We supply motion units to builders of compact CNC plasma cutting tables. They want a complete cutting gantry: the driven bridge that carries a machine torch over the sheet. It should bolt into their tables with little fitting, and a workshop should be able to keep it running with hand tools.

It works over a water bed, in sparks, slag, mist and fine metal dust, for a shift a day. A torch that hits a tipped-up part must come away unharmed and stop the machine. The torch must not drop when power fails. We expect 500 a year. It is a middle-priced product: cost matters, but so do lost shifts.

The table is given. Each side has a flat top with a 20 mm profile rail; the rails' centre lines are 1,602 mm apart. Inside each rail stands a bar 52 mm high, 746 to 762 mm from the table's centre line. It carries a 12 mm square rack, module 1.25, 20 degrees, teeth up. The table's cabinet holds the controller and 48 V drivers for two-phase NEMA 23 steppers, up to 3.5 A. The torch has a 34.9 mm barrel and a 14 mm lead.

| Target | Value |
|---|---|
| Cutting width, for standard sheet | 1,250 mm |
| Torch height stroke | at least 110 mm |
| Clear height over the table's top, torch raised | at least 110 mm |
| Speed, level / height | 212 / 30 mm/s |
| Lifter and tools on the carriage | 10 kg, of which torch 1 kg |
| Repeatability | 0.1 mm |
| Reach outside the rails' centre lines | 60 mm; 150 mm on the right for cables |
| Level push at the tip that frees the torch | at most 80 N |
| Mass | at most 70 kg |

# The design

## What sparks and sheet width ask for

Plasma cutting puts almost no force on the torch. The loads are weight, acceleration and collisions. I assume 2 m/s² and a 60 kg bridge, and allow for drag from seals, bellows and chains. Dust decides the layout: rails, racks and belts must be shut away.

| Choice | Taken | Rejected, and why |
|---|---|---|
| Beam | Lipped channel, carriage running inside | Closed tube: stiffer in twist, but rails, rack and drive, about 120 mm deep, would stand in front of it in the spatter |
| Side drives | A motor at each end | One motor and a cross shaft: at pinion height it would lie 75 mm above the table, under the 110 mm limit |
| Side motors | Pointing inward, into the beam's ends | Pointing outward: from the upright's face at 777 mm, an 86 mm motor ends 62 mm outside the rail; 60 is allowed |
| Reduction | 3:1 belt | Direct pinion: 0.39 mm a full step and 224 N, against 0.13 mm and 672 N |

## A carriage that lives in the beam

The beam is 3 mm steel, 172 high and 122 deep, open to the front between 16 mm lips. With 180 N at mid-span it sags about 0.01 mm (180 × 1,530³ / (48 × 210,000 × 6.7 × 10⁶)). An open section is weak in twist. Welded end plates and bolted uprights restrain it, but the torch's path must be measured.

Folded sheet is no seat for rails. An aluminium bed therefore carries both rails and the rack, all milled in one setting, and is screwed to the web from behind. The rails lie 118 mm apart. Tools of 100 N, 148 mm ahead of the rails, put 125 N on the upper pair of blocks (100 × 148 / 118), which is little for blocks rated above 17 kN each.

The X motor lies between the rails with 1.5 mm behind it. Two bellows close the front. Shut, each needs 94 mm, but only 40 mm is left inside the beam when the carriage meets its buffer. They therefore run on through the uprights into pockets in the end housings, which gives them 107 mm in all.

## One drive used three times

Each drive has a 2.8 N m motor within the cabinet's 3.5 A, 20 and 60 tooth pulleys and a 25 mm pinion, and gives 2.8 × 3 / 0.0125 = 672 N at stall. I count on 60% of that.

| Axis | Needed | Available |
|---|---|---|
| Along the table, all on one side | 60 × 2 + 100 drag = 220 N | 403 N |
| Across | 18 × 2 + 60 drag = 96 N | 403 N |
| Height | 2.2 × (9.8 + 2) + 50 drag = 76 N | 565 N |

Full speed takes 486 rpm at the motor. The pinion overhangs its front bearing by 13.5 mm on a 51.5 mm span, so that bearing sees about 900 N from the teeth at stall (715 × 65 / 51.5). A 6001 stands about 2.4 kN static.

Motor and pinion share a swing plate, and a 225 N spring keeps the pinion in its rack without setting a gap. The pinion stays seated up to about 450 N of thrust. At stall it backs off, until a stop on the spring's bolt holds it with the teeth still engaged.

At the ends, two blocks a side are screwed to a 12 mm sole through slots that allow 1.5 mm each way, so the bridge settles on the table's rails as built. Two motors and two home switches square it.

## Height, and a torch that may be knocked off

A Tr10x2 screw moves the slide on two 12 mm rods. Its lead angle is 4 degrees, under the 5.7 degree friction angle at a coefficient of 0.1, so the torch stays up without a brake. A belt would need one. Even without friction, the 2.2 kg slide turns the screw with only 0.007 N m (2.2 × 9.8 × 0.002 / 2π), below the few hundredths that such a motor resists unpowered. The driver limits the motor to 1 N m, or 942 N at the slide if the screw passes on 30%; the double-row thrust bearing carries 2,200 N.

Three magnets, estimated at 290 N together, pull the torch holder onto three balls in radial vees. Pushed back at the tip, it tips over the two lower balls at 290 × 24.7 / 215 = 33 N. Pushed sideways, it climbs out of the vees at about 290 × 35 / 240 = 42 N, plus friction. A switch then stops the machine, and two lanyards catch the holder.

## Pieces for 500 a year

This volume pays for an extrusion die and drill jigs, but not for casting tools.

| Pieces | Material | Process, and what it asks |
|---|---|---|
| Beam, end plates, end strips | S235 | Laser, folding, welding; ends milled afterwards so the uprights stand square |
| Housings, rack covers, tracks, pockets | DC01 | Laser, folding, housing seams welded; corner reliefs |
| Chain bracket, shelf | S355 | Laser, folding where needed |
| Tray, lifter cover | 5052 | Laser, folding |
| Rail bed | 6061 | Extruded; seats milled, drilled and tapped in one set-up |
| Uprights, swing plates, lifter top | 6061 | Laser-cut plate; seats bored or reamed, other holes drilled |
| Bars, cheeks, soles, slide, lifter ends, torch clamps | 6061 | Milled from plate |
| Bearing housings, pivot hubs | 6061 | Turned |
| Pinions | 42CrMo4 | Turned, hobbed, teeth induction hardened, journal ground |
| Breakaway carrier | 16MnCr5 | Laser, vees milled, case-hardened against the balls |
| Skirts, height buffers | CR rubber | Cut from strip |

Rails, blocks, rack, belts, pulleys, motors, bearings, screw, bellows, drag chains and switches are bought.

## Thirteen lines to the cabinet

Four motor cables, five switch leads, the torch lead, its sensing wire and two earths leave through the side chain. Those from the carriage first pass a second chain, which rolls in a tray behind the beam. No drivers or control boards ride on the bridge. Each switch has a short lead with its own coupler, so it can be changed without pulling cable.

## Building it and getting back in

1. Weld, face and coat the beam; screw in the bed.
2. Tighten the upper rail against its shoulder; fit the lower one loosely.
3. Build the three drives on the bench and tension their belts.
4. Hang the X drive and tighten the lower rail behind the running carriage. Fit uprights, soles, bellows, carriage plate, side drives and housings.
5. Add the lifter, breakaway, torch, tray and chains.

A side belt is tensioned with only its housing off. The X motor's screws are reached through two plugged holes in the web. A side motor's plug is reached only with the drive drawn out, the price of slim ends. All this takes only hexagon keys and spanners.

## Check against the brief

| Target | Result | Verdict |
|---|---|---|
| Width 1,250 mm | 1,250, plus 5 at each end; centred 40 left of the table's middle | Met |
| Stroke 110 mm | 125 | Met |
| Clear height 110 mm | 121, under the lifter | Met |
| 212 / 30 mm/s | 486 / 900 rpm at the motors | Torque at speed to be tested |
| 10 kg on the carriage | 125 N on the upper blocks, rated above 17 kN each | To be tested, for the beam's twist |
| Repeatability 0.1 mm | Needs microstepping | To be tested |
| Outside the rails 60 / 150 mm | 49 / 129 | Met |
| Torch frees by 80 N | 33 back, 42 sideways before friction | To be tested |
| Mass 70 kg | 53 to 60 estimated | To be weighed |
| Middle price | | Not costed; quotes needed before release |
| Little fitting | Soles adjust 1.5 mm each way; end stops need seats 71 mm above the table's top, and the far end needs buffers; neither is in the model | Open: seats and buffers to be agreed with the buyer |
| Sparks, mist, dust, a shift a day | Belts and the beam's rails and rack covered; the table's rails and racks only where the bridge stands, under covers open at the ends. Rails and rack are bare steel | To be tested over a water bed; coated rails and racks if they rust, covers along the table if dust gets in |

Weak spots still open: the steppers run without encoders, so lost steps show only at the next homing; the buyer must say if closed-loop motors are wanted. Height has one switch, at the top, and the controller limits the way down. A torch driven straight down resists more than a level push, so the machine relies on sensing the plate first. The force that frees it must be measured, and the height motor's 1 N m limit lowered if the torch can't bear it.

design.py (build123d, millimetres) builds the pieces and their assembly, and ends with product, the parts list, where each made piece names the folder of its shop programs. Its other words: bodies: what moves as one, the first standing still; joins: how the copies of a body hold; joints: a tree, each at 0 in the pose drawn; stops: copies that meet at the end of a range; loops: pins that close a linkage; couples: gears, screws, belts and cables; springs: their two ends; cables: drawn only; order: each copy with the way it comes from, and how far; show: about six seconds of the product at work; stands: false if it is held, hung or bolted down; mounted: what a wall, door or bench holds; slings: cloth or cord fast to two bodies; bends: pressed aside as the other moves; part_of: the larger machine; yearly: how many are made in a year; spec: the ratings, loads, sizes and flows of such a product; drives: what moves each axis; tools: tool points with their payload. Part 1 of 4:

FILE: design.py
"""Bridge of a CNC plasma cutting table: beam, two driven ends, carriage, lifter and torch."""

import math
from collections import namedtuple

from build123d import *


# ---------------------------------------------------------------- sizes
# On the bridge x counts from the middle, y from the beam's lips and z from the underside of the housings.
TRAVEL = 1250  # across and along the table
OVERRUN = 5  # beyond each end of the travel, before a buffer is met
CARRIAGE_X = -360  # where the carriage stands
LIFT_UP, LIFT_DOWN, Z_OVERRUN = 20, 105, 1  # the lifter's stroke from where it stands, and beyond it to a buffer

# Beam: a lipped channel, open to the front
BEAM_HALF, BEAM_DEPTH, BEAM_Z0, BEAM_Z1 = 757, 122, 110, 282  # its half length counts to the inside of an end plate
BEAM_T, BEAM_LIP, END_STRIP_W, END_STRIP_LET = 3, 16, 12, 4
BEAM_MID, WEB_Y = (BEAM_Z0 + BEAM_Z1) / 2, BEAM_DEPTH - BEAM_T
END_T, END_PROUD, END_PLAY = 8, 1, 0.3  # an end plate is welded into the channel, and its milled face stands proud of it
CHANNEL_HALF, END_STRIP_L = BEAM_HALF + END_T - END_PROUD, BEAM_Z1 - BEAM_Z0 - 2 * (BEAM_LIP - END_STRIP_LET)
END_BOLTS = [(y, BEAM_MID + s * 70) for y in (46, 104) for s in (-1, 1)]  # M8
END_DOWELS = [(75, BEAM_MID + s * 70) for s in (-1, 1)]
MOTOR_WINDOW, WINDOW_BACK, PLUG_WINDOW, PLUG_WINDOW_Y = 74, 105, 106, (59, 85)  # a side motor passes with its plug on
BUFFER_Y, BUFFER_UP, BUFFER_D, BUFFER_L, BUFFER_STUD = 47, 48, 25, 20, 7.5
X_SWITCH_AT, BEAM_EARTH_AT = (696, 234), (722, 205)  # the X switch sees the upper block where the travel ends
SERVICE_X, SERVICE_HOLE = 450, 8  # a key reaches the X motor's screws here, to tension its belt

# Profile rail HGR20 and block HGH20CA
RAIL_W, RAIL_H, RAIL_L, RAIL_PITCH = 20, 17.5, 1480, 60
BLOCK_W, BLOCK_H, BLOCK_L, BLOCK_GAP = 44, 30, 77.5, 4.6
BLOCK_HOLES = [(a * 18, b * 16) for a in (-1, 1) for b in (-1, 1)]
RAIL_HOLES = [(i - 12) * RAIL_PITCH for i in range(25)]
RAIL_SPREAD, X_BLOCK_SPREAD = 59, 46

# Rail bed: one extrusion with the seats of both rails and the rack, screwed to the beam's web
BED_WEB, BED_LAND, BED_SHOULDER, BED_RIB_W, BED_RIB_H = 4, 11.5, 2.5, 8, 25.5
BED_SCREWS = [s * (1.5 + 2 * i) * RAIL_PITCH for s in (-1, 1) for i in range(6)]
BED_RELIEF, BED_EARTH_RELIEF, HEAD_RELIEF = 10, 20, 11
RAIL_Y = WEB_Y - BED_LAND

MODULE, PINION_TEETH, PRESSURE_ANGLE, BACKLASH = 1.25, 20, 20, 0.03
PINION_R, RACK_PITCH = MODULE * PINION_TEETH / 2, MODULE * math.pi
RACK_SIDE, RACK_TEETH, RACK_HOLE_UP = 12, 331, 7.5
RACK_L = RACK_TEETH * RACK_PITCH
RACK_HOLES = [25 + 125 * i for i in range(11)]

# Belt drive, the same on X, Y and U; w runs from the swing plate's motor face toward the pinion
BELT_PITCH, BELT_W, BELT_BACK, BELT_PITCH_LINE = 5, 15, 1.7, 0.57  # HTD 5M
SMALL_TEETH, LARGE_TEETH, GROOVE_W, GROOVE_SINK = 20, 60, 3.3, 0.55
SMALL_R, LARGE_R = (n * BELT_PITCH / math.tau for n in (SMALL_TEETH, LARGE_TEETH))
SWING_T, MOUNT_W = 10, 38
PULLEY_W, PULLEY_BOSS, PULLEY_RECESS_D, PULLEY_RECESS = 17, 2, 20, 4
BELT_MID_W = -SWING_T - PULLEY_BOSS - PULLEY_W / 2
SHAFT_D, SHAFT_SLIP, SHOULDER_D, SHAFT_END_W, PINION_W0, PINION_W1 = 12, 0.03, 16, -24.5, 52, 66
SHAFT_TAP, SHAFT_TAP_DEPTH, END_WASHER_T, SPACER_BORE, SPACER_D = 5, 12, 2, 12.2, 15.5
RECESS_W = PULLEY_RECESS - SWING_T - PULLEY_BOSS - PULLEY_W
KEY_W, KEY_L, KEY_SEAT, KEYWAY_TO, KEY_AT_W = 4, 12, 2.5, 7.8, -17.5  # DIN 6885
BEARING_D, BEARING_B = 28, 8  # 6001-2RS
SEAT_PLAY, JOURNAL_GRIP, JOURNAL_PLAY, BEARING_FLOAT = 0.01, 0.005, 0.005, 0.2  # seats H7; journals k5, or h5 where a screw clamps the ring
NOSE_W, SPIGOT_D, CARTRIDGE_D, CARTRIDGE_BORE, CARTRIDGE_FLANGE, CARTRIDGE_PCD, FLANGE_T = 49.5, 34, 36, 24, 56, 46, 6
HUB_SPIGOT, HUB_D, HUB_BORE, HUB_FLANGE, HUB_PCD, HUB_FLOAT = 20, 22, 15, 38, 30, 0.1
PIVOT_D, PIVOT_L, PIVOT_BORE, PIVOT_FOOT, PIVOT_FOOT_T, PIVOT_BOLT_L = 12, 52, 8.2, 22, 3, 65  # an M8 bolt at 20 N m holds the foot down against 37 N m
WASHER_T, BUSH_L, BUSH_FLANGE, BUSH_FLANGE_T = 1.6, 12, 18, 1.5
HUB_W0, HUB_W1 = MOUNT_W - PIVOT_L + BUSH_FLANGE_T + HUB_FLOAT, MOUNT_W - PIVOT_FOOT_T - BUSH_FLANGE_T - HUB_FLOAT
SPIGOT_PLAY = 0.04
BOLT_W, BOLT_L, POST_T, POST_L, POST_H, POST_GAP, POST_SCREW = 22, 70, 12, 30, 31, 12, 9.5
ANCHOR_H, POST_CORNER, POST_HOLE, SPRING_SEAT, SPRING_SEAT_D = 23, 1.5, 8, 2, 15.5
SPRING_WIRE, SPRING_D, SPRING_COILS, SPRING_FITTED, SPRING_FREE = 2.5, 15, 7, 34, 43  # 225 N: the pinion stays seated to 450 N of thrust
GUIDE_D, GUIDE_BORE, GUIDE_FLANGE, GUIDE_FLANGE_T, GUIDE_LIFT = 9.6, 6.4, 16, 2, 0.8  # the lift is set with the spring's bolt
SLOT_TRAVEL, NUT_SLOT_W, HEAD_SLOT_W, SLOT_DEPTH = 2.5, 8.2, 9.5, 5.2

# NEMA 23 stepper motors
NEMA, NEMA_HOLES, NEMA_PILOT, NEMA_FLANGE, SOCKET_BACK = 57, 47.14, 38.1, 5, 12
MOTOR_L, MOTOR_SHAFT, MOTOR_SHAFT_L = 86, 9.525, 28
Z_MOTOR_L, Z_MOTOR_SHAFT, Z_MOTOR_SHAFT_L = 76, 6.35, 20.6
NEMA_SCREWS = [(a * NEMA_HOLES / 2, b * NEMA_HOLES / 2) for a in (-1, 1) for b in (-1, 1)]
PLUG_L, PLUG_ELBOW, COUPLER_L, PILOT_SEAT = 32, 15.5, 50, NEMA_PILOT + 0.05

# Ends
UPRIGHT_X, UPRIGHT_T, UPRIGHT_Z0, UPRIGHT_INSET = BEAM_HALF + END_T, 12, -8, 2
HOUSING_X, HOUSING_T, HOUSING_H, HOUSING_KNEE = 850, 1.5, 288, 104
HOUSING_FRONT, HOUSING_TOP_FRONT, HOUSING_BACK = -78, -28, 128
OUTER_X = UPRIGHT_X + UPRIGHT_T
HOUSING_W = HOUSING_X - OUTER_X
HOUSING_SCREWS, HOUSING_TAB_AT, HOUSING_TAB_L, HOUSING_TAB_Z, HOUSING_FLOOR = (30, 160, 260), (-64, 62), 24, 26, 24
CORNER_RELIEF, CORNER_GAP, GROMMET_X, SWITCH_GROMMET_Z, GROMMET_HOLE, GROMMET_SLOT = 1, 0.3, 804, 125, 11, 7
Y_PINION_AT, Y_BLOCK_SPREAD, Y_SWITCH_AT, PINION_WINDOW = (25, 55), 54, (66, 57), 42
# The table's side: an HGR20 rail lies on its flat top, under the housing. The rack, teeth up, lies on a bar 16 x 52 that stands on
# the same top under the inner cover, 3 from the upright and 7 from the skirt
TABLE_Z, Y_RAIL_X = -20, 801
SOLE_W, SOLE_L, SOLE_SLOT, SOLE_SCREWS, SOLE_DOWELS, SOLE_DOWEL_DEPTH = 48, 196, 1.5, (-87, -54, 0, 54, 87), (-18, 18), 9  # the blocks slide in its slots to meet the rails
COVER_W, COVER_LEDGE, COVER_KNEE, COVER_TOP, COVER_H, COVER_SCREW_Y, COVER_SCREW_Z = 29, 14, 32, 94, 109, 55, 102.5
COVER_TOP_Y, COVER_FOOT_Y = (-76, 104), (-76, 134)  # from and to, along the inner cover's ledge and along its foot
GUARD_TOP_Y, GUARD_FOOT_Y = (-40, 104), (-5, 134)  # the same for the shorter guard over the right pinion
SKIRT_T, SKIRT_H, SKIRT_DROP, SKIRT_CORNER, SHORT_SKIRT_L, SIDE_SKIRT, SIDE_SKIRT_L, RAIL_GAP = 1.5, 22, 9, 1, 67, 8, 198, 1.5
STOP_T, STOP_ARM, STOP_L = 12, 20, 60
SWITCH_L, SWITCH_OUT, SWITCH_GAP, SWITCH_NUT_T, Z_SWITCH_L = 35, 4, 1.5, 6, 25

# Carriage; x counts from its middle
PLATE_HALF, PLATE_T, PLATE_BACK, PLATE_Z0, PLATE_Z1 = 90, 9.5, -4, 110, 290
PLATE_FRONT = PLATE_BACK - PLATE_T
BAR_HALF, BAR_T, CHEEK_T, CHEEK_H = 77, 12, 10, 136
BAR_Y = RAIL_Y - BLOCK_H - BAR_T
CHEEK_SCREW_Z, CHEEK_DOWEL_Z, CHEEK_FRONT_Z, KEY_HOLE = 60, 51, 60, 9
X_PINION_AT = (-25, 208.6)
CLEAT_W, CLEAT_T, CLEAT_L, CLEAT_SCREWS, CLEAT_SINK = 14, 18, 112, (-36, -12, 12, 36), 4  # a cleat holds the plate's right end from behind
CLEAT_SIDE_Y, CLEAT_SIDE_Z, BLIND_THREAD, BLIND_DRILLED = 8, 48, 7.1, 8.2  # the plate's M4 threads stop short of its face
CABLE_GROOVE_X, CABLE_GROOVE_W, CABLE_GROOVE_DEPTH, CABLE_WINDOW_W, CABLE_WINDOW_Z = -71.5, 8, 6.5, 16, (244, 268)
CLIP_AT, CLIP_REACH, CLIP_T = (24, 234), 11, 1.6  # the clip keeps the X motor's cable 7 off the belt and 7 off the beam's lip
SHELF_T, SHELF_STRIP_Y, SHELF_ARM_X, SHELF_BACK, SHELF_SCREWS = 4, 35, 15, 212, (-50, 30, 70)
MARKER_HOLES = SHELF_SCREWS[1:]  # the second tool place: a marker's bracket takes these screws above and two M4 threads in the plate's lower edge
SHELF_EARTH_AT, LUG_T = (81, 196), 0.8
FOLDS, FOLD_H, FOLD_Y0, FOLD_SHUT, FABRIC_T, BELLOWS_H = 44, 24, 5, 2, 0.35, 162  # it shuts to 94 with its frames, and has 107 at the buffer
FRAME_T, FRAME_W, FRAME_H, FRAME_SCREW_Z = 2, 20, 128, 36
FRAME_Y = FOLD_Y0 + FRAME_W / 2
TRACK_Y, TRACK_T, TRACK_LEG, TRACK_HALF = 31, 1.5, 12, 750  # the pleats run between the lips and two angles
POCKET_X, POCKET_T, POCKET_FRONT, POCKET_FLANGE, POCKET_SCREW_AT, POCKET_GAP = 824, 2, 2.5, 20, (-10, 55), 3  # they stack through the upright
POCKET_HALF = BEAM_Z1 - BEAM_T - BEAM_MID

# Lifter; x counts from its middle
LIFTER_X, LIFTER_HALF, LIFTER_FRONT, LIFTER_Z0, LIFTER_Z1, LIFTER_COVER_T = -40, 50, -66, 101, 395, 1.5
BASE_T, BASE_HALF = 10, LIFTER_HALF - LIFTER_COVER_T
BASE_FRONT = PLATE_FRONT - BASE_T
LIFTER_SCREWS = [(x, z) for x in (-15, 15) for z in (135, 275)]
LIFTER_COVER_SCREWS, TOP_SCREW_X = (121, 207, 372), 39
LIFTER_END_T, LIFTER_END_SCREW_X, LOWER_END_Z, UPPER_END_Z, TOP_T, MOTOR_FLANGE_T = 14, 17, 104, 350, 10, 7
SCREW_Y, SCREW_D, SCREW_LEAD, LOCK_THREAD, STUB_D = -52, 10, 2, 6, 5  # Tr10x2
Z_BEARING_D, Z_BEARING_SHOULDER, RETAINER_T, Z_THREAD_END = 19, 15, 3, 19
THRUST_JOURNAL, THRUST_B, JOURNAL_D, Z_BEARING_B, Z_BEARING_FLOAT = 7, 10, 6, 6, 0.5  # above a 30/7-2RS, good for 2,200 N either way; below a 626-2RS that floats
Z_BUFFER_L, Z_BUFFER_W, Z_BUFFER_T, Z_BUFFER_Y = 40, 12, 4, -32
RETAINER_SCREWS = [(-12.5, -7), (12.5, -7), (0, 14)]  # from the screw's axis
ROD_X, ROD_Y, ROD_D, ROD_BUSH_D, ROD_BUSH_L, SLIT_W, PINCH_Y, PINCH_SINK, PINCH_DEPTH = 30, -39, 12, 19, 28, 3, -55, 8, 10  # ball bushings KH1228-PP
Z_SWITCH_AT, Z_SWITCH_OUT, TARGET_D, TARGET_L, ACCESS_HOLE, COUPLING_Z, COUPLING_D, COUPLING_L = (41, -29.5), 2.7, 5, 10, 10, 378, 19, 25
Z_PLUG_HOLE = 11  # the Z switch's moulded M8 plug passes through the lifter's top, and a split bush shuts the hole round its lead
Z_RANGE = (-LIFT_DOWN - Z_OVERRUN, LIFT_UP + Z_OVERRUN)
SLIDE_Z0, SLIDE_Z1 = LOWER_END_Z + LIFTER_END_T + Z_BUFFER_T - Z_RANGE[0], UPPER_END_Z - Z_BUFFER_T - Z_RANGE[1]
SLIDE_HALF, SLIDE_BACK, SLIDE_FRONT, SPINE_W, SPINE_FRONT = 46.5, -25, -57, 24, -63
NUT_RELIEF, NUT_RELIEF_W, NUT_RELIEF_BACK, NUT_RELIEF_R, NUT_D, NUT_L, NUT_FLANGE_T, NUT_SCREW_X = 10, 38, -40, 9, 16, 20, 4, 12.5
RIB_X, RIB_W, RIB_Z0, RIB_Z1, RIB_SCREWS, SEAL_T, SEAL_LAP = 34, 10, 272, 316, (280, 308), 1, 6
SLIDE_PLATE_Y, SLIDE_PLATE_T, SLIDE_PLATE_HALF, SLIDE_PLATE_Z0, SLIDE_PLATE_Z1 = LIFTER_FRONT - 1, 6, 44, 268, 372

# Magnetic breakaway and torch
BREAK_Z, BREAK_D, BREAK_T, BREAK_GAP, CARRIER_T = 324, 84, 10, 0.4, 6
MAGNET_D, MAGNET_T, MAGNET_PCD, BALL_D, BALL_PCD, BALL_SINK, BREAK_SCREW_PCD = 25, 8, 54, 8, 70, 5.5, 42
MAGNET_SINK, BALL_CONE = MAGNET_T + 0.1, 140  # the magnets lie under the base's face, out of the carrier's reach; each ball is pressed home on a drill's cone
BALL_ANGLES, VEE_RUN = (90, 225, 315), 2  # two balls lie low and wide, where the torch's weight and a push on its tip bear
BREAK_SWITCH_D, BREAK_SWITCH_L, BREAK_SWITCH_GAP = 12, 9.6, 0.5  # it is bonded in with the magnets, against a shim of half its range, and opens with the tip about 4 off its place
LANYARD_D, LANYARD_ON_CLAMP, LANYARD_ON_PLATE = 1.5, (35, 6), (36, 40)
LEAD_GROOVE_ANGLE, LEAD_GROOVE_W, LEAD_GROOVE_DEPTH, GLUE_PLAY = 112, 4, 5, 0.1
LEAD_KNEE_R, LEAD_MOUTH_ANGLE, LEAD_MOUTH_L = 34, 150, 16  # the groove's mouth turns the switch's lead to the left, past the lifter's top
MAGNET_SEAT, BREAK_SWITCH_SEAT, BALL_SEAT = MAGNET_D + GLUE_PLAY, BREAK_SWITCH_D + GLUE_PLAY, BALL_D - 0.03
CLAMP_T, CLAMP_SPREAD, CLAMP_HALF, CLAMP_BACK_HALF, CLAMP_GAP, CLAMP_SCREW_X, CAP_SCREW_X, CAP_WALL, CAP_EAR = 8, 26, 41, 28, 0.5, 13, 27.5, 5, 6
TORCH_Y, TIP_Z, BARREL_D, BARREL_Z0, BARREL_Z1 = -114, 84, 34.9, 145, 389  # the barrel's heights count from the tip
RELIEF_COLLAR, RELIEF_R, RELIEF_ANGLE, LEAD_HEADING, LEAD_D = 32, 80, 64, 26, 14
SENSE_D, WIRE_HOLE, SENSE_R, SENSE_TAB_ANGLE, SENSE_TAB_Z = 3, 5, 21.5, -30, 76
SENSE_OFF = (LEAD_D + SENSE_D) / 2 + 2
CARRIER_FRONT = SLIDE_PLATE_Y - SLIDE_PLATE_T - BREAK_T - BREAK_GAP - CARRIER_T

# Drag chains, tray and bracket
CHAIN_W, CHAIN_H, CHAIN_PITCH, CHAIN_EAR, CHAIN_PEG, CHAIN_PLAY, CHAIN_BAR = 80, 35, 46, 2, 8, 0.1, 18
CHAIN_END_L, CHAIN_END_T, CHAIN_SCREW_AT, CHAIN_AXIS = 36, 3, (26, 22), CHAIN_H / 2 + 0.2
COMB_L, COMB_H, COMB_PITCH = 8, 8, 10
X_LINKS, X_LYING, X_BEND, Y_LINKS, Y_BEND = 21, 12, 6, 9, 8.5  # links in all, in the tray and in the bend
X_CHAIN_Y, Y_CHAIN_AT = 170, (887, 282)
TRAY_T, TRAY_X0, TRAY_X1, TRAY_BACK, TRAY_RIM, TRAY_TOP, TRAY_SCREW_Z = 2, -745, 655, 232, 140, 160, 153
TRAY_SCREWS = [-700 + 260 * i for i in range(6)]
BRACKET_T, BRACKET_X0, BRACKET_X1, BRACKET_FRONT, BRACKET_BACK, BRACKET_TOP, BRACKET_RIM = 3, 660, 930, 130.5, 274, 113, 16
BRACKET_FLANGE_L, BRACKET_SCREWS = 90, (675, 730)

CABLE_BEND = 3.7  # the least radius of a cable, in its diameters

# ISO metric screws: pitch, clearance hole, counterbore (diameter, depth)
PITCH = {3: 0.5, 4: 0.7, 5: 0.8, 6: 1, 8: 1.25, 12: 1}
CLEAR = {3: 3.4, 4: 4.5, 5: 5.5, 6: 6.6, 8: 9}
COUNTERBORE = {4: (8, 4.4), 5: (9.5, 5.4)}
CLINCH_HOLE, LEAD_IN = 6.4, 0.5

UP, DOWN, RIGHT, LEFT, BACK, FRONT = (0, 0, 1), (0, 0, -1), (1, 0, 0), (-1, 0, 0), (0, 1, 0), (0, -1, 0)
ON, UNDER = (Align.CENTER, Align.CENTER, Align.MIN), (Align.CENTER, Align.CENTER, Align.MAX)
SIDES = (-1, 1)


# ---------------------------------------------------------------- sizes that follow
def polar(radius, angle, centre=(0, 0)):
    return (centre[0] + radius * math.cos(math.radians(angle)), centre[1] + radius * math.sin(math.radians(angle)))


def three(circle_d, centre=(0, 0), start=90):
    return [polar(circle_d / 2, start + 120 * i, centre) for i in range(3)]


def belt_centres(length):
    """Distance between the pulleys for a belt of this pitch length."""
    centres = length / 4
    for _ in range(30):
        lean = math.asin((LARGE_R - SMALL_R) / centres)
        centres = (length - math.pi * (LARGE_R + SMALL_R) - 2 * lean * (LARGE_R - SMALL_R)) / (2 * math.cos(lean))
    return centres


class Layout(namedtuple("Layout", "belt heading pivot post bolt push rack slot")):
    """A swing plate from its pinion: belt length, the way to the motor, the pivot, the spring's post, its height and the way it pushes,
    the rack's side (1: above), and the width of the slots on the pulleys' side."""

    @property
    def motor(self):
        return polar(belt_centres(self.belt), self.heading)

    @property
    def anchor(self):
        return self.post + self.push * (POST_T + POST_GAP)

    @property
    def lift(self):
        return self.rack * math.degrees(GUIDE_LIFT / abs(self.bolt - self.pivot[1]))


X_LAYOUT = Layout(350, -16, (71, 35.4), 37, -65.6, -1, 1, NUT_SLOT_W)
Y_LAYOUT = Layout(500, 72, (75, -10), 42, 46, -1, -1, HEAD_SLOT_W)


def on_upright(a, v):
    return (Y_PINION_AT[0] + a, Y_PINION_AT[1] + v)


def on_carriage(a, v):
    return (X_PINION_AT[0] + a, X_PINION_AT[1] + v)


def chain_headings(links, lying, bend, turn=180):
    """How far each link of a drag chain has turned: so many lie straight, so many make the bend, and the rest run back."""
    return [turn * min(max((i + 0.5 - lying) / bend, 0), 1) for i in range(links)]


def chain_pins(headings):
    pins = [(0, 0)]
    for heading in headings:
        pins.append(polar(CHAIN_PITCH, heading, pins[-1]))
    return pins


X_HEADINGS, Y_HEADINGS = chain_headings(X_LINKS, X_LYING, X_BEND), chain_headings(Y_LINKS, 0, Y_BEND)
X_PINS, Y_PINS = chain_pins(X_HEADINGS), chain_pins(Y_HEADINGS)
RAIL_LEVELS = [BEAM_MID + s * RAIL_SPREAD for s in SIDES]
Y_BLOCKS = [Y_PINION_AT[0] + s * Y_BLOCK_SPREAD for s in SIDES]
COVER_SCREWS = [(Y_PINION_AT[0] + s * COVER_SCREW_Y, COVER_SCREW_Z) for s in SIDES]
SOLE_Z = TABLE_Z + BLOCK_H + BAR_T / 2
GROMMET_LEVELS = (SWITCH_GROMMET_Z, on_upright(*Y_LAYOUT.motor)[1] + NEMA / 2 + PLUG_ELBOW)
SERVICE_HOLES = [(SERVICE_X, on_carriage(*X_LAYOUT.motor)[1] + s * NEMA_HOLES / 2) for s in SIDES]
BED_HOLES = [(x, z) for z in RAIL_LEVELS for x in BED_SCREWS]
RACK_Y, RACK_Z = WEB_Y - BED_RIB_H, X_PINION_AT[1] + PINION_R - MODULE  # back face, tips of the teeth
RACK_X = CARRIAGE_X + X_PINION_AT[0] + PINION_R * math.radians((90 - X_LAYOUT.heading) % (360 / PINION_TEETH)) - 73.5 * RACK_PITCH
X_REACH = TRAVEL / 2 + OVERRUN
STANDOFF_L = BEAM_HALF - X_REACH - BAR_HALF - CHEEK_T - BUFFER_L
WEB_NUTS = (*TRAY_SCREWS, *BRACKET_SCREWS)
SHELF_TOP = PLATE_Z1 + SHELF_T
X_CHAIN_Z, Y_CHAIN_Z = SHELF_TOP + CHAIN_AXIS, BRACKET_TOP + CHAIN_AXIS
TRAY_FLOOR = SHELF_TOP - X_PINS[-1][1]
X_CHAIN_END = CARRIAGE_X + SHELF_ARM_X + X_PINS[-1][0]
SHELF_CHAIN_SCREWS = [(SHELF_ARM_X + CHAIN_SCREW_AT[0], X_CHAIN_Y + s * CHAIN_SCREW_AT[1]) for s in SIDES]
TRAY_CHAIN_SCREWS = [(X_CHAIN_END + CHAIN_SCREW_AT[0], X_CHAIN_Y + s * CHAIN_SCREW_AT[1]) for s in SIDES]
BRACKET_CHAIN_SCREWS = [(Y_CHAIN_AT[0] + s * CHAIN_SCREW_AT[1], Y_CHAIN_AT[1] - CHAIN_SCREW_AT[0]) for s in SIDES]
FOOT = CHAIN_H / 2 + Y_PINS[-1][1] - Y_CHAIN_Z  # the housings' height over the lowest link


# ---------------------------------------------------------------- features
def facing(point, out):
    """A place at the point whose z axis looks along out."""
    return Location(Plane(origin=point, z_dir=out, x_dir=BACK if abs(out[0]) > 0.9 else RIGHT if abs(out[0]) < 1e-9 else UP))


def slab(x0, x1, y0, y1, z0, z1, mode=Mode.ADD):
    with Locations(((x0 + x1) / 2, (y0 + y1) / 2, (z0 + z1) / 2)):
        Box(abs(x1 - x0), abs(y1 - y0), abs(z1 - z0), mode=mode)


def drilled(points, out, d, depth):
    """Holes that go in from the points, on a face that looks along out."""
    with Locations(*[facing(p, out) for p in points]):
        Cylinder(d / 2, depth, align=UNDER, mode=Mode.SUBTRACT)


def tapped(points, out, size, depth):
    """Blind threads, drilled three pitches deeper."""
    drilled(points, out, size, depth)
    drilled(points, out, size - PITCH[size], depth + 3 * PITCH[size])


def countersunk(points, out, d, across, depth):
    drilled(points, out, d, depth)
    with Locations(*[facing(p, out) for p in points]):
        Cone(d / 2, across / 2, (across - d) / 2, align=UNDER, mode=Mode.SUBTRACT)


def seat(points, out, d, depth):
    """Reamed or bored holes with a lead-in."""
    countersunk(points, out, d, d + 2 * LEAD_IN, depth)


def counterbored(points, out, size, depth):
    drilled(points, out, CLEAR[size], depth)
    drilled(points, out, *COUNTERBORE[size])


def turned(outline):
    """The section of a round piece about z, from its (radius, z) corners."""
    with BuildSketch(Plane.XZ) as section:
        Polygon(*outline, align=None)
    return section.sketch


def tube(bore, outside, length, edge=0.3):
    with BuildPart() as part:
        r, big = bore / 2, outside / 2
        revolve(turned([(r, 0), (big - edge, 0), (big, edge), (big, length - edge), (big - edge, length), (r, length)]), Axis.Z)
    return part.part


def rounded(plane, corners):
    """An outline on the plane from its corners (x, y, radius)."""
    with BuildSketch() as outline:
        Polygon(*[c[:2] for c in corners], align=None)
        for x, y, radius in corners:
            if radius:
                fillet(outline.vertices().sort_by_distance((x, y, 0))[0], radius)
    return plane * outline.sketch


def folded(plane, corners, t):
    """The section of a bent sheet, from the corners of its middle line; the inside radius is the thickness."""
    with BuildSketch() as section:
        with BuildLine():
            FilletPolyline(*corners, radius=1.5 * t)
        trace(line_width=t)
    return plane * section.sketch


def wall(plane, t, angle, length, flat_only=False):
    """The section of a wall that is bent up from the plane's x axis: its bend, or its flat."""
    with BuildSketch() as section:
        if flat_only:
            with Locations(Pos(*polar(1.5 * t, angle - 90, (0, 2 * t))) * Rot(0, 0, angle)):
                Rectangle(length, t, align=(Align.MIN, Align.CENTER))
        else:
            with BuildLine():
                CenterArc((0, 2 * t), 1.5 * t, -90, angle)
            trace(line_width=t)
    return plane * section.sketch


def flange(start, end, up, t, length, past=(0, 0)):
    """A right-angled wall along the edge from start to end, which lies on the sheet's outside with the sheet to its left, seen from up."""
    along = (Vector(end) - Vector(start)).normalized()
    run, out = (Vector(end) - Vector(start)).length, along.cross(Vector(up))
    extrude(wall(Plane(start, out, -along), t, 90, length), amount=run, dir=along)
    extrude(wall(Plane(Vector(start) - along * past[0], out, -along), t, 90, length, True), amount=run + sum(past), dir=along)


# ---------------------------------------------------------------- standard parts
def hex_socket(top, across, depth):
    with BuildSketch(Plane.XY.offset(top - depth)) as key:
        RegularPolygon(across / 2, 6, major_radius=False)
    return extrude(key.sketch, amount=depth, mode=Mode.PRIVATE)


def shank(size, length):
    tip = min(0.12 * size, 0.6)
    return [(0, -length), (size / 2 - tip, -length), (size / 2, tip - length)]


def make_cap_screw(size, length):  # ISO 4762
    head, key = {3: (5.5, 2.5), 4: (7, 3), 5: (8.5, 4), 6: (10, 5), 8: (13, 6)}[size]
    with BuildPart() as screw:
        revolve(turned([*shank(size, length), (size / 2, 0), (head / 2, 0), (head / 2, 0.9 * size), (head / 2 - 0.1 * size, size), (0, size)]), Axis.Z)
        add(hex_socket(size, key, 0.55 * size), mode=Mode.SUBTRACT)
    return screw.part


def make_button_screw(size, length):  # ISO 7380
    head, key, high = 1.9 * size, {4: 2.5, 5: 3}[size], 0.55 * size
    with BuildPart() as screw:
        revolve(turned([*shank(size, length), (size / 2, 0), (head / 2, 0), (head / 2, 0.15 * high), (0.45 * head, 0.4 * high), (0.22 * head, high), (0, high)]), Axis.Z)
        add(hex_socket(high, key, 0.6 * high), mode=Mode.SUBTRACT)
    return screw.part


def make_flat_screw(size, length):  # ISO 10642
    with BuildPart() as screw:
        revolve(turned([*shank(size, length), (size / 2, -0.62 * size), (1.12 * size, 0), (0, 0)]), Axis.Z)
        add(hex_socket(0, {3: 2, 4: 2.5, 5: 3}[size], 0.44 * size), mode=Mode.SUBTRACT)
    return screw.part


def make_set_screw():  # ISO 4026 M4x5
    with BuildPart() as screw:
        revolve(turned([*shank(4, 5), (2, 0), (0, 0)]), Axis.Z)
        add(hex_socket(0, 2, 1.95), mode=Mode.SUBTRACT)
    return screw.part


def make_nut(size, across, high, collar=0, corners=6):
    with BuildPart() as nut:
        with BuildSketch():
            RegularPolygon(across / 2, corners, major_radius=False, rotation=45 * (corners == 4))
        extrude(amount=high)
        if collar:
            Cylinder(0.45 * across, high + collar, align=ON)
        Hole(size / 2)
    return nut.part


def make_standoff():  # M6, male and female
    with BuildPart() as standoff:
        with BuildSketch():
            RegularPolygon(5, 6, major_radius=False)
        extrude(amount=STANDOFF_L)
        revolve(turned([*shank(6, BUFFER_STUD), (3, 0), (0, 0)]), Axis.Z)
        drilled([(0, 0, STANDOFF_L)], UP, 6, STANDOFF_L / 2)
    return standoff.part


def make_washer(bore, outside, t):
    with BuildPart() as washer:
        Cylinder(outside / 2, t, align=ON)
        Hole(bore / 2)
    return washer.part


def make_dowel(d, length):  # ISO 2338
    with BuildPart() as pin:
        Cylinder(d / 2, length, align=ON)
        chamfer(pin.edges().filter_by(GeomType.CIRCLE), d / 10)
    return pin.part


def make_clinch_nut():  # M5
    with BuildPart() as nut:
        revolve(turned([(2.5, -0.9), (3.2, -0.9), (3.2, 0), (4.35, 0), (4.35, 2), (2.5, 2)]), Axis.Z)
    return nut.part


def make_pivot_bush():  # ISO 2795, flanged
    r, big, rim, end = PIVOT_D / 2, HUB_BORE / 2 + 0.015, BUSH_FLANGE / 2, BUSH_FLANGE_T - BUSH_L
    with BuildPart() as bush:
        revolve(turned([(r, end), (big - 0.3, end), (big, end + 0.3), (big, 0), (rim, 0), (rim, BUSH_FLANGE_T), (r, BUSH_FLANGE_T)]), Axis.Z)
    return bush.part


def make_key():  # DIN 6885 A
    with BuildPart() as key:
        with BuildSketch(Plane.YZ):
            SlotOverall(KEY_L, KEY_W, rotation=90)
        extrude(amount=KEY_W)
    return key.part


def make_magnet():
    with BuildPart() as magnet:
        Cylinder(MAGNET_D / 2, MAGNET_T, align=ON)
        chamfer(magnet.edges().filter_by(GeomType.CIRCLE), 0.15)
    return magnet.part


def make_ball():
    with BuildPart() as ball:
        Sphere(BALL_D / 2)
    return ball.part


LUG_END = Pos(8, 0, 2.5) * Rot(0, 55, 0) * Pos(0, 0, 10)


def make_earth_lug():
    """Ring terminal M5; its barrel is bent up."""
    with BuildPart() as lug:
        extrude(hull([(0, 0, 5), (9, 0, 2.5)]), amount=LUG_T, dir=UP)
        Hole(2.65)
        with Locations(LUG_END):
            Cylinder(2.8, 10, align=UNDER)
    return lug.part


EYE_END = Pos(6, 0, 1.5) * Rot(0, 60, 0) * Pos(0, 0, 6)


def make_lanyard_eye():
    """Swaged eye M4; its barrel is bent up."""
    with BuildPart() as eye:
        extrude(hull([(0, 0, 4), (7, 0, 1.4)]), amount=LUG_T, dir=UP)
        Hole(2.15)
        with Locations(EYE_END):
            Cylinder(1.6, 6, align=UNDER)
    return eye.part


def make_cable_clip():
    """Its screw is at the origin, and the cable runs along x."""
    off = BAR_HALF + CABLE_GROOVE_X
    with BuildPart() as clip:
        slab(-5, 5, -5, CLIP_REACH, 0, CLIP_T)
        Hole(CLEAR[4] / 2)
        with Locations(facing((0, CLIP_REACH, off), RIGHT)):
            Cylinder(off, 10)
            Cylinder(3, 10, mode=Mode.SUBTRACT)
    return clip.part


def make_grommet():
    r, t, bore = GROMMET_HOLE / 2, HOUSING_T, 3.2
    with BuildPart() as grommet:
        revolve(turned([(bore, -2), (r + 0.3, -2), (r + 0.7, 0), (r, 0), (r, t), (r + 2, t), (r + 1.5, t + 2), (bore, t + 2)]), Axis.Z)
    return grommet.part


def make_blind_plug():
    r, t = SERVICE_HOLE / 2, BEAM_T
    with BuildPart() as plug:
        revolve(turned([(0, -2), (r - 0.3, -2), (r + 0.6, 0), (r, 0), (r, t), (r + 1.5, t), (r + 1, t + 1.5), (0, t + 1.5)]), Axis.Z)
    return plug.part


def make_buffer():
    with BuildPart() as buffer:
        revolve(turned([*shank(6, BUFFER_STUD), (3, 0), (BUFFER_D / 2, 0), (BUFFER_D / 2, BUFFER_L - 2), (BUFFER_D / 2 - 2, BUFFER_L), (0, BUFFER_L)]), Axis.Z)
    return buffer.part


def make_switch(d, length):
    """A barrel-type inductive switch; its face is at z = 0."""
    with BuildPart() as switch:
        Cylinder(d / 2, length, align=ON)
        chamfer(switch.edges().filter_by(GeomType.CIRCLE), 0.4)
    return switch.part


# ---------------------------------------------------------------- bought units
def rail_section(play):
    w, waist = RAIL_W / 2 + play, RAIL_W / 2 - 2.2 + play
    half = [(w, 0), (w, 6 + play), (waist, 8.2 + play), (waist, 11 - play), (w, 13.2 - play), (w, 15.5 + play), (w - 2, RAIL_H + play)]
    with BuildSketch(Plane.YZ) as section:
        Polygon(*half, *[(-y, z) for y, z in reversed(half)], align=None)
    return section.sketch


def make_rail():
    with BuildPart() as rail:
        extrude(rail_section(0), amount=RAIL_L / 2, both=True)
        drilled([(x, 0, RAIL_H) for x in RAIL_HOLES], UP, 6, RAIL_H)
        drilled([(x, 0, RAIL_H) for x in RAIL_HOLES], UP, 9.5, 8.5)
    return rail.part


def make_block():
    """A steel body between two end seals, with a grease nipple; z counts from the rail's seat."""
    with BuildPart() as block:
        slab(-25.25, 25.25, -BLOCK_W / 2, BLOCK_W / 2, BLOCK_GAP, BLOCK_H)
        slab(-BLOCK_L / 2, BLOCK_L / 2, 0.5 - BLOCK_W / 2, BLOCK_W / 2 - 0.5, BLOCK_GAP, BLOCK_H - 0.7)
        extrude(rail_section(0.03), amount=BLOCK_L, both=True, mode=Mode.SUBTRACT)
        drilled([(x, y, BLOCK_H) for x, y in BLOCK_HOLES], UP, 5, 6)
        with Locations(facing((BLOCK_L / 2, 0, BLOCK_H - 6), RIGHT)):
            Cone(3.5, 2.5, 6, align=ON)
    return block.part


def make_rack():
    """The tips of the teeth lie at z = 0 and look down."""
    slope, depth = math.tan(math.radians(PRESSURE_ANGLE)), 2.25 * MODULE
    mouth = RACK_PITCH / 4 + BACKLASH / 2 + MODULE * slope
    gap = [(-mouth, 0), (depth * slope - mouth, depth), (mouth - depth * slope, depth), (mouth, 0)]
    teeth = [((i + 0.5) * RACK_PITCH + x, z) for i in range(RACK_TEETH) for x, z in gap]
    with BuildPart() as rack:
        with BuildSketch(Plane.XZ):
            Polygon((0, 0), *teeth, (RACK_L, 0), (RACK_L, RACK_SIDE), (0, RACK_SIDE), align=None)
        extrude(amount=RACK_SIDE)
        drilled([(x, 0, RACK_HOLE_UP) for x in RACK_HOLES], BACK, CLEAR[4], RACK_SIDE)
    return rack.part


def make_stator(length, shaft):
    """NEMA 23 stepper without its rotor: the flange's face is at z = 0, and the M12 socket looks along +x."""
    with BuildPart() as motor:
        with BuildSketch():
            RectangleRounded(NEMA, NEMA, 4)
        extrude(amount=length)
        with BuildSketch(Plane.XY.offset(NEMA_FLANGE)):
            with Locations(*[(x * 1.12, y * 1.12) for x, y in NEMA_SCREWS]):
                RectangleRounded(15.4, 15.4, 2.5)
        extrude(amount=length, mode=Mode.SUBTRACT)
        with BuildSketch(Plane.XY.offset(12), Plane.XY.offset(length - 22)):  # seams of the end bells
            Rectangle(NEMA + 1, NEMA + 1)
            Rectangle(NEMA - 1, NEMA - 1, mode=Mode.SUBTRACT)
        extrude(amount=0.8, mode=Mode.SUBTRACT)
        Cylinder(NEMA_PILOT / 2, 1.6, align=UNDER)
        drilled([(x, y, NEMA_FLANGE) for x, y in NEMA_SCREWS], UP, 5.3, NEMA_FLANGE)
        drilled([(0, 0, length - 20)], UP, 34.4, length - 32)
        drilled([(0, 0, length - 8)], UP, shaft + 0.06, length)
        drilled([(NEMA / 2, 0, length - SOCKET_BACK)], RIGHT, 12, 8)
    return motor.part


def make_rotor(length, shaft, shaft_l):
    with BuildPart() as rotor:
        revolve(turned([(0, -shaft_l), (shaft / 2 - 0.5, -shaft_l), (shaft / 2, 0.5 - shaft_l), (shaft / 2, 12.1), (17, 12.1), (17, length - 20.1), (shaft / 2, length - 20.1), (shaft / 2, length - 9), (0, length - 9)]), Axis.Z)
        slab(shaft / 2 - 0.5, shaft, -shaft, shaft, -shaft_l, -3, Mode.SUBTRACT)
    return rotor.part


def make_plug():
    """M12 motor plug, keyed, with its moulded tail."""
    with BuildPart() as plug:
        revolve(turned([(0, -7), (6, -7), (6, 0), (7.5, 0), (7.5, 9), (6.5, 10), (6.5, 20), (4.2, PLUG_L), (0, PLUG_L)]), Axis.Z)
    return plug.part


def make_angle_plug():
    """M12 angled motor plug, keyed; its tail looks along +x."""
    with BuildPart() as plug:
        revolve(turned([(0, -7), (6, -7), (6, 0), (7.5, 0), (7.5, 8), (6.5, 9), (6.5, PLUG_ELBOW + 5.5), (5.5, PLUG_ELBOW + 6.5), (0, PLUG_ELBOW + 6.5)]), Axis.Z)
        with Locations(facing((0, 0, PLUG_ELBOW), RIGHT)):
            Cone(5.5, 4.2, PLUG_L, align=ON)
    return plug.part


def make_coupler():
    """An M8 plug in its socket, moulded on two leads; it is drawn as one piece."""
    half = [(2.6, 0), (4.3, 9), (4.3, 19), (5, 19.5), (5, COUPLER_L / 2 - 0.4), (4.2, COUPLER_L / 2 - 0.4)]
    with BuildPart() as coupler:
        revolve(turned([(0, 0), *half, *[(r, COUPLER_L - z) for r, z in reversed(half)], (0, COUPLER_L)]), Axis.Z)
    return coupler.part


def grooves(radius, teeth):
    """The grooves of an HTD 5M pulley."""
    with BuildSketch() as pattern:
        with PolarLocations(radius - BELT_PITCH_LINE - GROOVE_SINK + 2, teeth):
            SlotCenterToCenter(4, GROOVE_W)
    return pattern.sketch


def make_small_pulley():
    """Flanged, with its hub toward the motor; z = 0 is the belt's middle."""
    r, bore = SMALL_R - BELT_PITCH_LINE, MOTOR_SHAFT / 2 + 0.01
    with BuildPart() as pulley:
        revolve(turned([(bore, -9), (18, -9), (18, -8), (r, -8), (r, 8), (18, 8), (18, 9), (10.5, 9), (10.5, 17.5), (bore, 17.5)]), Axis.Z)
        extrude(grooves(SMALL_R, SMALL_TEETH), amount=8, both=True, mode=Mode.SUBTRACT)
        drilled([(10.5, 0, 13.5)], RIGHT, 4, 10.5)
        drilled([(0, 10.5, 13.5)], BACK, 4, 10.5)
    return pulley.part


def make_large_pulley():
    """z = 0 is the boss that bears on the bearing's inner ring."""
    r, bore, boss, recess, c = LARGE_R - BELT_PITCH_LINE, SHAFT_D / 2, SHOULDER_D / 2, PULLEY_RECESS_D / 2, LEAD_IN
    back = -PULLEY_BOSS - PULLEY_W
    with BuildPart() as pulley:
        revolve(turned([(bore + c, 0), (bore, -c), (bore, back + PULLEY_RECESS), (recess, back + PULLEY_RECESS), (recess, back), (r - c, back), (r, back + c),
                        (r, -PULLEY_BOSS - c), (r - c, -PULLEY_BOSS), (boss, -PULLEY_BOSS), (boss, 0)]), Axis.Z)
        extrude(grooves(LARGE_R, LARGE_TEETH), amount=back, mode=Mode.SUBTRACT)
        slab(0, KEYWAY_TO, -KEY_W / 2, KEY_W / 2, back, 0, Mode.SUBTRACT)
    return pulley.part


def make_belt(length):
    """From the large pulley at the origin to the small one on +x."""
    centres = belt_centres(length)
    touch = math.degrees(math.acos((LARGE_R - SMALL_R) / centres))

    def loop(more):
        big, small = LARGE_R + more, SMALL_R + more
        return Wire([
            Edge.make_three_point_arc((-big, 0), polar(big, 150), polar(big, touch)),
            Edge.make_line(polar(big, touch), polar(small, touch, (centres, 0))),
            Edge.make_three_point_arc(polar(small, touch, (centres, 0)), (centres + small, 0), polar(small, -touch, (centres, 0))),
            Edge.make_line(polar(small, -touch, (centres, 0)), polar(big, -touch)),
            Edge.make_three_point_arc(polar(big, -touch), polar(big, -150), (-big, 0))])

    count, pitch_line = length // BELT_PITCH, loop(0)
    teeth = [pitch_line @ (i / count) + (pitch_line % (i / count)).cross(Vector(UP)) * (BELT_PITCH_LINE + GROOVE_SINK) for i in range(count)]
    with BuildPart() as belt:
        with BuildSketch():
            add(Face(loop(BELT_BACK - BELT_PITCH_LINE), [loop(-BELT_PITCH_LINE)]))
            with Locations(*teeth):
                Circle(1.45)
        extrude(amount=BELT_W / 2, both=True)
    return belt.part


def make_bellows(length):
    """Pleated fabric along +x. Each end has a flat last fold, and room beside it for the frame that clamps it."""
    heel = FABRIC_T + FRAME_T + 0.5
    step = (length - 2 * heel) / (2 * FOLDS)
    depth, lap = math.sqrt(FOLD_H**2 - step**2), FABRIC_T * FOLD_H / step
    back = FOLD_Y0 + depth
    ridge = [(heel + i * step, FOLD_Y0 if i % 2 else back - lap) for i in range(2 * FOLDS + 1)]
    last_fold = [(0, back), (0, FOLD_Y0), (FABRIC_T, FOLD_Y0), (FABRIC_T, back - FABRIC_T), (heel, back - FABRIC_T)]
    with BuildPart() as bellows:
        with BuildSketch():
            Polygon(*last_fold, *ridge, *[(length - x, y) for x, y in reversed(last_fold)], *[(x, y + lap) for x, y in reversed(ridge)], align=None)
        extrude(amount=BELLOWS_H / 2, both=True)
        drilled([(x, FRAME_Y, s * FRAME_SCREW_Z) for x in (FABRIC_T, length) for s in SIDES], RIGHT, CLEAR[3], FABRIC_T)
    return bellows.part


def chain_ears(pin, reach, eyes):
    """A pair of ears round the pin at this x, on plates that reach so far from it: the outer pair has eyes, the inner one pegs."""
    r, face = CHAIN_H / 2, CHAIN_W / 2 - (0 if eyes else CHAIN_EAR + CHAIN_PLAY)
    for s in SIDES:
        slab(pin, pin + reach, s * (face - CHAIN_EAR), s * face, -r, r)
        with Locations(facing((pin, s * face, 0), (0, s, 0))):
            Cylinder(r, CHAIN_EAR, align=UNDER)
            if eyes:
                Cylinder((CHAIN_PEG + CHAIN_PLAY) / 2, CHAIN_EAR, align=UNDER, mode=Mode.SUBTRACT)
            else:
                Cylinder(CHAIN_PEG / 2, CHAIN_EAR - 0.4, align=ON)


def make_chain_link():
    """From its eyes at the origin along +x to its pegs; the stops inside the ears are left out."""
    r, half, reach = CHAIN_H / 2, CHAIN_W / 2, CHAIN_PITCH - CHAIN_H / 2 - 0.5
    with BuildPart() as link:
        chain_ears(0, reach, True)
        chain_ears(CHAIN_PITCH, -reach, False)
        for s in SIDES:
            slab((CHAIN_PITCH - CHAIN_BAR) / 2, (CHAIN_PITCH + CHAIN_BAR) / 2, -half, half, s * (r - CHAIN_EAR), s * r)
    return link.part


def make_chain_end(eyes):
    """An end bracket; its pin is at the origin and its floor toward -x. Each cable is tied to its comb; these ties are left out."""
    with BuildPart() as end:
        chain_ears(0, -CHAIN_END_L, eyes)
        slab(-CHAIN_END_L, -14, -CHAIN_W / 2, CHAIN_W / 2, -CHAIN_AXIS, CHAIN_END_T - CHAIN_AXIS)
        slab(-CHAIN_END_L, CHAIN_END_T - CHAIN_END_L, 3 - CHAIN_W / 2, CHAIN_W / 2 - 3, -CHAIN_AXIS, COMB_H - CHAIN_AXIS)
        with Locations((-CHAIN_END_L - COMB_L / 2, 0, COMB_H - CHAIN_AXIS)):
            with GridLocations(0, COMB_PITCH, 1, 7):
                Box(COMB_L, COMB_PITCH / 2, CHAIN_END_T, align=UNDER)
        drilled([(-CHAIN_SCREW_AT[0], s * CHAIN_SCREW_AT[1], CHAIN_END_T - CHAIN_AXIS) for s in SIDES], UP, CLEAR[5], CHAIN_END_T)
    return end.part


def make_cable_tie():
    """Round the torch lead, whose axis is z, and the sensing wire on its +x side; it is drawn tight into the lead's jacket."""
    lead, wire, t = LEAD_D / 2 - 0.3, SENSE_D / 2, 1.2
    with BuildPart() as tie:
        extrude(hull([(0, 0, lead + t), (SENSE_OFF, 0, wire + t)]), amount=2.4, both=True)
        slab(SENSE_OFF + wire, SENSE_OFF + wire + 6, -2.5, 2.5, -3.5, 3.5)
        extrude(hull([(0, 0, lead), (SENSE_OFF, 0, wire)]), amount=3.5, both=True, mode=Mode.SUBTRACT)
    return tie.part

def make_lead_screw():
    """Tr10x2 with machined ends; z = 0 is the shoulder under the upper bearing."""
    r, j, k, m, s = SCREW_D / 2, (JOURNAL_D + JOURNAL_GRIP) / 2, (THRUST_JOURNAL + JOURNAL_GRIP) / 2, LOCK_THREAD / 2, STUB_D / 2
    low, top, step = Z_BEARING_Z + Z_BEARING_B - THRUST_Z, COUPLING_Z + 11 - THRUST_Z, THRUST_B - 0.5
    with BuildPart() as screw:
        revolve(turned([*shank(2 * j, Z_BEARING_B - low), (j, low), (r, low), (r, 0), (k, 0), (k, step), (m, step), (m, Z_THREAD_END), (s, Z_THREAD_END + 0.5), (s, top - 0.4), (s - 0.4, top), (0, top)]), Axis.Z)
        slab(s - 0.5, r, -r, r, top - 11, top, Mode.SUBTRACT)
    return screw.part


def make_lead_nut():
    with BuildPart() as nut:
        with BuildSketch():
            SlotOverall(34, 20)
        extrude(amount=-NUT_FLANGE_T)
        Cylinder(NUT_D / 2 - 0.02, NUT_L - 1, align=ON)
        Hole(SCREW_D / 2 + 0.03)
        drilled([(s * NUT_SCREW_X, 0, 0) for s in SIDES], UP, CLEAR[4], NUT_FLANGE_T)
    return nut.part


def make_coupling():
    """Helical beam coupling; its helix is drawn as three slits."""
    r, low, high = COUPLING_D / 2, STUB_D / 2 + 0.01, Z_MOTOR_SHAFT / 2 + 0.01
    with BuildPart() as coupling:
        revolve(turned([(low, 0), (r - 0.5, 0), (r, 0.5), (r, COUPLING_L - 0.5), (r - 0.5, COUPLING_L), (high, COUPLING_L), (high, 12), (low, 12)]), Axis.Z)
        for i, z in enumerate((9.5, 12.2, 14.9)):
            slab(-r, r, (-1) ** i * r, (-1) ** i * -5, z, z + 0.6, Mode.SUBTRACT)
        drilled([(r, 0, 4), (r, 0, COUPLING_L - 4)], RIGHT, 4, r)
    return coupling.part


# The machine torch and its consumables
TORCH = {
    "shield": [(2, 0), (4, 0), (11.5, 17), (11.5, 28), (10, 28), (10, 20), (8.8, 20), (8.8, 15), (2, 1.5)],
    "nozzle": [(0.7, 4), (2.5, 4), (8, 16), (8, 29), (9.5, 29), (9.5, 32), (6.8, 32), (6.8, 17), (0.7, 7)],
    "electrode": [(0, 11), (1.5, 11), (4.5, 17), (4.5, 36), (5.3, 36), (5.3, 44), (0, 44)],
    "swirl ring": [(4.55, 32), (9.5, 32), (9.5, 44), (8.3, 44), (8.3, 36), (4.55, 36)],
    "cap": [(8.1, 20), (10, 20), (10, 28), (13, 28), (17, 42), (17, 56), (12, 56), (12, 43.5), (9.6, 43.5), (9.6, 29), (8.1, 29)],
    "body": [(0, 44), (12, 44), (12, 56), (16.5, 56), (16.5, BARREL_Z0), (14, BARREL_Z0), (14, BARREL_Z0 + 15), (3, BARREL_Z0 + 15), (3, 62), (8, 62), (8, 56), (0, 56)],
    "barrel": [(14, BARREL_Z0), (BARREL_D / 2 - 0.6, BARREL_Z0), (BARREL_D / 2, BARREL_Z0 + 0.6), (BARREL_D / 2, BARREL_Z1 - 0.6), (BARREL_D / 2 - 0.6, BARREL_Z1), (14, BARREL_Z1)],
}


def make_torch_part(name):
    with BuildPart() as part:
        revolve(turned(TORCH[name]), Axis.Z)
        if name == "body":  # air ways
            drilled([(*polar(6.8, 90 * i), 56) for i in range(4)], UP, 2, 12)
        if name == "cap":  # the sensing wire's tab
            with Locations(Rot(0, 0, SENSE_TAB_ANGLE) * Pos(17.8, 0, 50)):
                Box(2.2, 6.3, SENSE_TAB_Z - 50, align=ON)
        if name == "swirl ring":
            drilled([(*polar(6, 90 * i), 36) for i in range(4)], UP, 1.2, 4)
    return part.part


def make_strain_relief():
    """A collar and a ribbed tail that bends toward +x; z = 0 is the barrel's top."""
    bore, bend = LEAD_D / 2 + 0.6, Axis((RELIEF_R, 0, RELIEF_COLLAR), BACK)
    with BuildPart() as relief:
        revolve(turned([(bore, -12), (14, -12), (14, 0), (15, 0), (15, 4), (14, 5), (13, RELIEF_COLLAR), (bore, RELIEF_COLLAR)]), Axis.Z)
        with BuildSketch(Plane.XY.offset(RELIEF_COLLAR)):
            Circle(bore + 1.4)
            Circle(bore, mode=Mode.SUBTRACT)
        revolve(axis=bend, revolution_arc=RELIEF_ANGLE)
        for i in range(8):  # the turns of its spiral are drawn as rings
            with BuildSketch(Plane(Pos(RELIEF_R, 0, RELIEF_COLLAR) * Rot(0, 3.5 + 7.9 * i, 0) * Pos(-RELIEF_R, 0, 0))):
                Circle(13 - 0.3 * i)
                Circle(bore + 0.7, mode=Mode.SUBTRACT)
            revolve(axis=bend, revolution_arc=4.5)
    return relief.part


def make_slot_seal():
    """Two lips that shut a slot of the lifter's cover; z = 0 lies on the cover. They fold back round the slide's rib, and are drawn cut away there."""
    slot, middle = COVER_SLOT_Z1 - COVER_SLOT_Z0, (COVER_SLOT_Z0 + COVER_SLOT_Z1) / 2
    with BuildPart() as seal:
        with BuildSketch():
            with Locations((0, middle)):
                Rectangle(COVER_SLOT_W + 2 * SEAL_LAP, slot + 2 * SEAL_LAP)
                Rectangle(0.2, slot, mode=Mode.SUBTRACT)
            with Locations((0, (RIB_Z0 + RIB_Z1) / 2)):
                SlotOverall(RIB_Z1 - RIB_Z0, RIB_W, rotation=90, mode=Mode.SUBTRACT)
        extrude(amount=-SEAL_T)
    return seal.part


# ---------------------------------------------------------------- beam
def make_beam():
    y0, y1, z0, z1 = BEAM_T / 2, BEAM_DEPTH - BEAM_T / 2, BEAM_Z0 + BEAM_T / 2, BEAM_Z1 - BEAM_T / 2
    with BuildPart() as beam:
        section = folded(Plane.YZ, [(y0, BEAM_Z0 + BEAM_LIP), (y0, z0), (y1, z0), (y1, z1), (y0, z1), (y0, BEAM_Z1 - BEAM_LIP)], BEAM_T)
        extrude(section, amount=CHANNEL_HALF, both=True)
        for s in SIDES:  # these notches in the lips locate the end strips
            slab(s * (CHANNEL_HALF - END_STRIP_W), s * CHANNEL_HALF, 0, BEAM_T, BEAM_MID - END_STRIP_L / 2, BEAM_MID + END_STRIP_L / 2, Mode.SUBTRACT)
        drilled([(X_SWITCH_AT[0], BEAM_DEPTH, X_SWITCH_AT[1])], BACK, 12.5, BEAM_T)
        drilled([(x, BEAM_DEPTH, TRAY_SCREW_Z) for x in WEB_NUTS], BACK, CLINCH_HOLE, BEAM_T)
        drilled([(x, BEAM_DEPTH, z) for x, z in (BEAM_EARTH_AT, *BED_HOLES)], BACK, CLEAR[5], BEAM_T)
        drilled([(x, BEAM_DEPTH, z) for x, z in SERVICE_HOLES], BACK, SERVICE_HOLE, BEAM_T)
    return beam.part


def make_end_strip():
    """It joins the two lips at an end of the beam."""
    with BuildPart() as strip:
        Box(END_STRIP_W, END_STRIP_L, BEAM_T, align=ON)
    return strip.part


def make_bellows_track():
    """Its heel lies at the origin."""
    middle = TRACK_T / 2
    with BuildPart() as track:
        extrude(folded(Plane.YZ, [(middle, TRACK_LEG), (middle, middle), (TRACK_LEG, middle)], TRACK_T), amount=TRACK_HALF, both=True)
    return track.part


def about_the_middle(half):
    """A whole outline from the corners (y, height over the beam's middle, radius) of its upper half."""
    return [(y, BEAM_MID + z, r) for y, z, r in half] + [(y, BEAM_MID - z, r) for y, z, r in reversed(half)]


def motor_notch():
    """The upper half of the notch for a side motor and its plug, from the rear to the bellows."""
    motor, plug, (front, back) = MOTOR_WINDOW / 2, PLUG_WINDOW / 2, PLUG_WINDOW_Y
    return [(WINDOW_BACK, motor, 7), (back, motor, 3), (back, plug, 5), (front, plug, 5), (front, motor, 3), (TRACK_Y, motor, 3)]


def make_end_plate():
    """x = 0 is its inside. It stops short of the lips, so that the bellows passes."""
    high = POCKET_HALF - END_PLAY
    with BuildPart() as plate:
        extrude(rounded(Plane.YZ, about_the_middle([*motor_notch(), (TRACK_Y, high, 2), (WEB_Y, high, BEAM_T + 1)])), amount=END_T, dir=RIGHT)
        drilled([(0, *p) for p in END_BOLTS], LEFT, 8, END_T)
        drilled([(0, *p) for p in END_DOWELS] + [(0, BUFFER_Y, BEAM_MID + s * BUFFER_UP) for s in SIDES], LEFT, 6, END_T)
    return plate.part


def bed_section(stock=0):
    """The bed's corners in (y, z), with so much stock on the three seats and on the shoulder."""
    (low, high), rail, rib, rib_z = RAIL_LEVELS, RAIL_W / 2, BED_RIB_W / 2, RACK_Z + RACK_HOLE_UP
    land, web, top, shoulder = RAIL_Y - stock, WEB_Y - BED_WEB, RACK_Y - stock, RAIL_Y - BED_SHOULDER
    return [(WEB_Y, low - rail), (WEB_Y, high + rail), (land, high + rail), (land, high - rail + stock), (shoulder, high - rail + stock), (shoulder, rib_z + rib),
            (top, rib_z + rib), (top, rib_z - rib), (web, rib_z - rib), (web, low + rail), (land, low + rail), (land, low - rail)]


def make_rail_bed():
    """The upper rail is the master: it is pushed down on the milled shoulder."""
    shoulder, web = RAIL_Y - BED_SHOULDER, WEB_Y - BED_WEB
    with BuildPart() as bed:
        with BuildSketch(Plane.YZ):
            Polygon(*bed_section(), align=None)
        extrude(amount=RAIL_L / 2, both=True)
        for start, end in ((-RAIL_L, RACK_X), (RACK_X + RACK_L, RAIL_L)):  # the rib ends with the rack
            slab(start, end, RACK_Y, shoulder, BEAM_Z0, BEAM_Z1, Mode.SUBTRACT)
        drilled([(x, RAIL_Y, z) for z in RAIL_LEVELS for x in (*RAIL_HOLES, *BED_SCREWS)], FRONT, 5, BED_LAND)
        tapped([(RACK_X + x, RACK_Y, RACK_Z + RACK_HOLE_UP) for x in RACK_HOLES], FRONT, 4, 10)
        drilled([(X_SWITCH_AT[0], shoulder, X_SWITCH_AT[1])], FRONT, 12, WEB_Y - shoulder)
        drilled([(x, web, z) for x, z in (*[(x, TRAY_SCREW_Z) for x in WEB_NUTS], *SERVICE_HOLES)], FRONT, BED_RELIEF, BED_WEB)
        drilled([(BEAM_EARTH_AT[0], web, BEAM_EARTH_AT[1])], FRONT, BED_EARTH_RELIEF, BED_WEB)
    return bed.part


def make_tray():
    y0, y1, z = BEAM_DEPTH + TRAY_T / 2, TRAY_BACK - TRAY_T / 2, TRAY_FLOOR - TRAY_T / 2
    with BuildPart() as tray:
        extrude(folded(Plane.YZ.offset(TRAY_X0), [(y0, TRAY_TOP), (y0, z), (y1, z), (y1, TRAY_RIM)], TRAY_T), amount=TRAY_X1 - TRAY_X0, dir=RIGHT)
        drilled([(x, BEAM_DEPTH, TRAY_SCREW_Z) for x in TRAY_SCREWS], FRONT, CLEAR[5], TRAY_T)
        drilled([(x, BEAM_DEPTH, RAIL_LEVELS[0]) for x in BED_SCREWS if x < TRAY_X1], FRONT, HEAD_RELIEF, TRAY_T)
        drilled([(x, y, TRAY_FLOOR) for x, y in TRAY_CHAIN_SCREWS], UP, CLEAR[5], TRAY_T)
    return tray.part
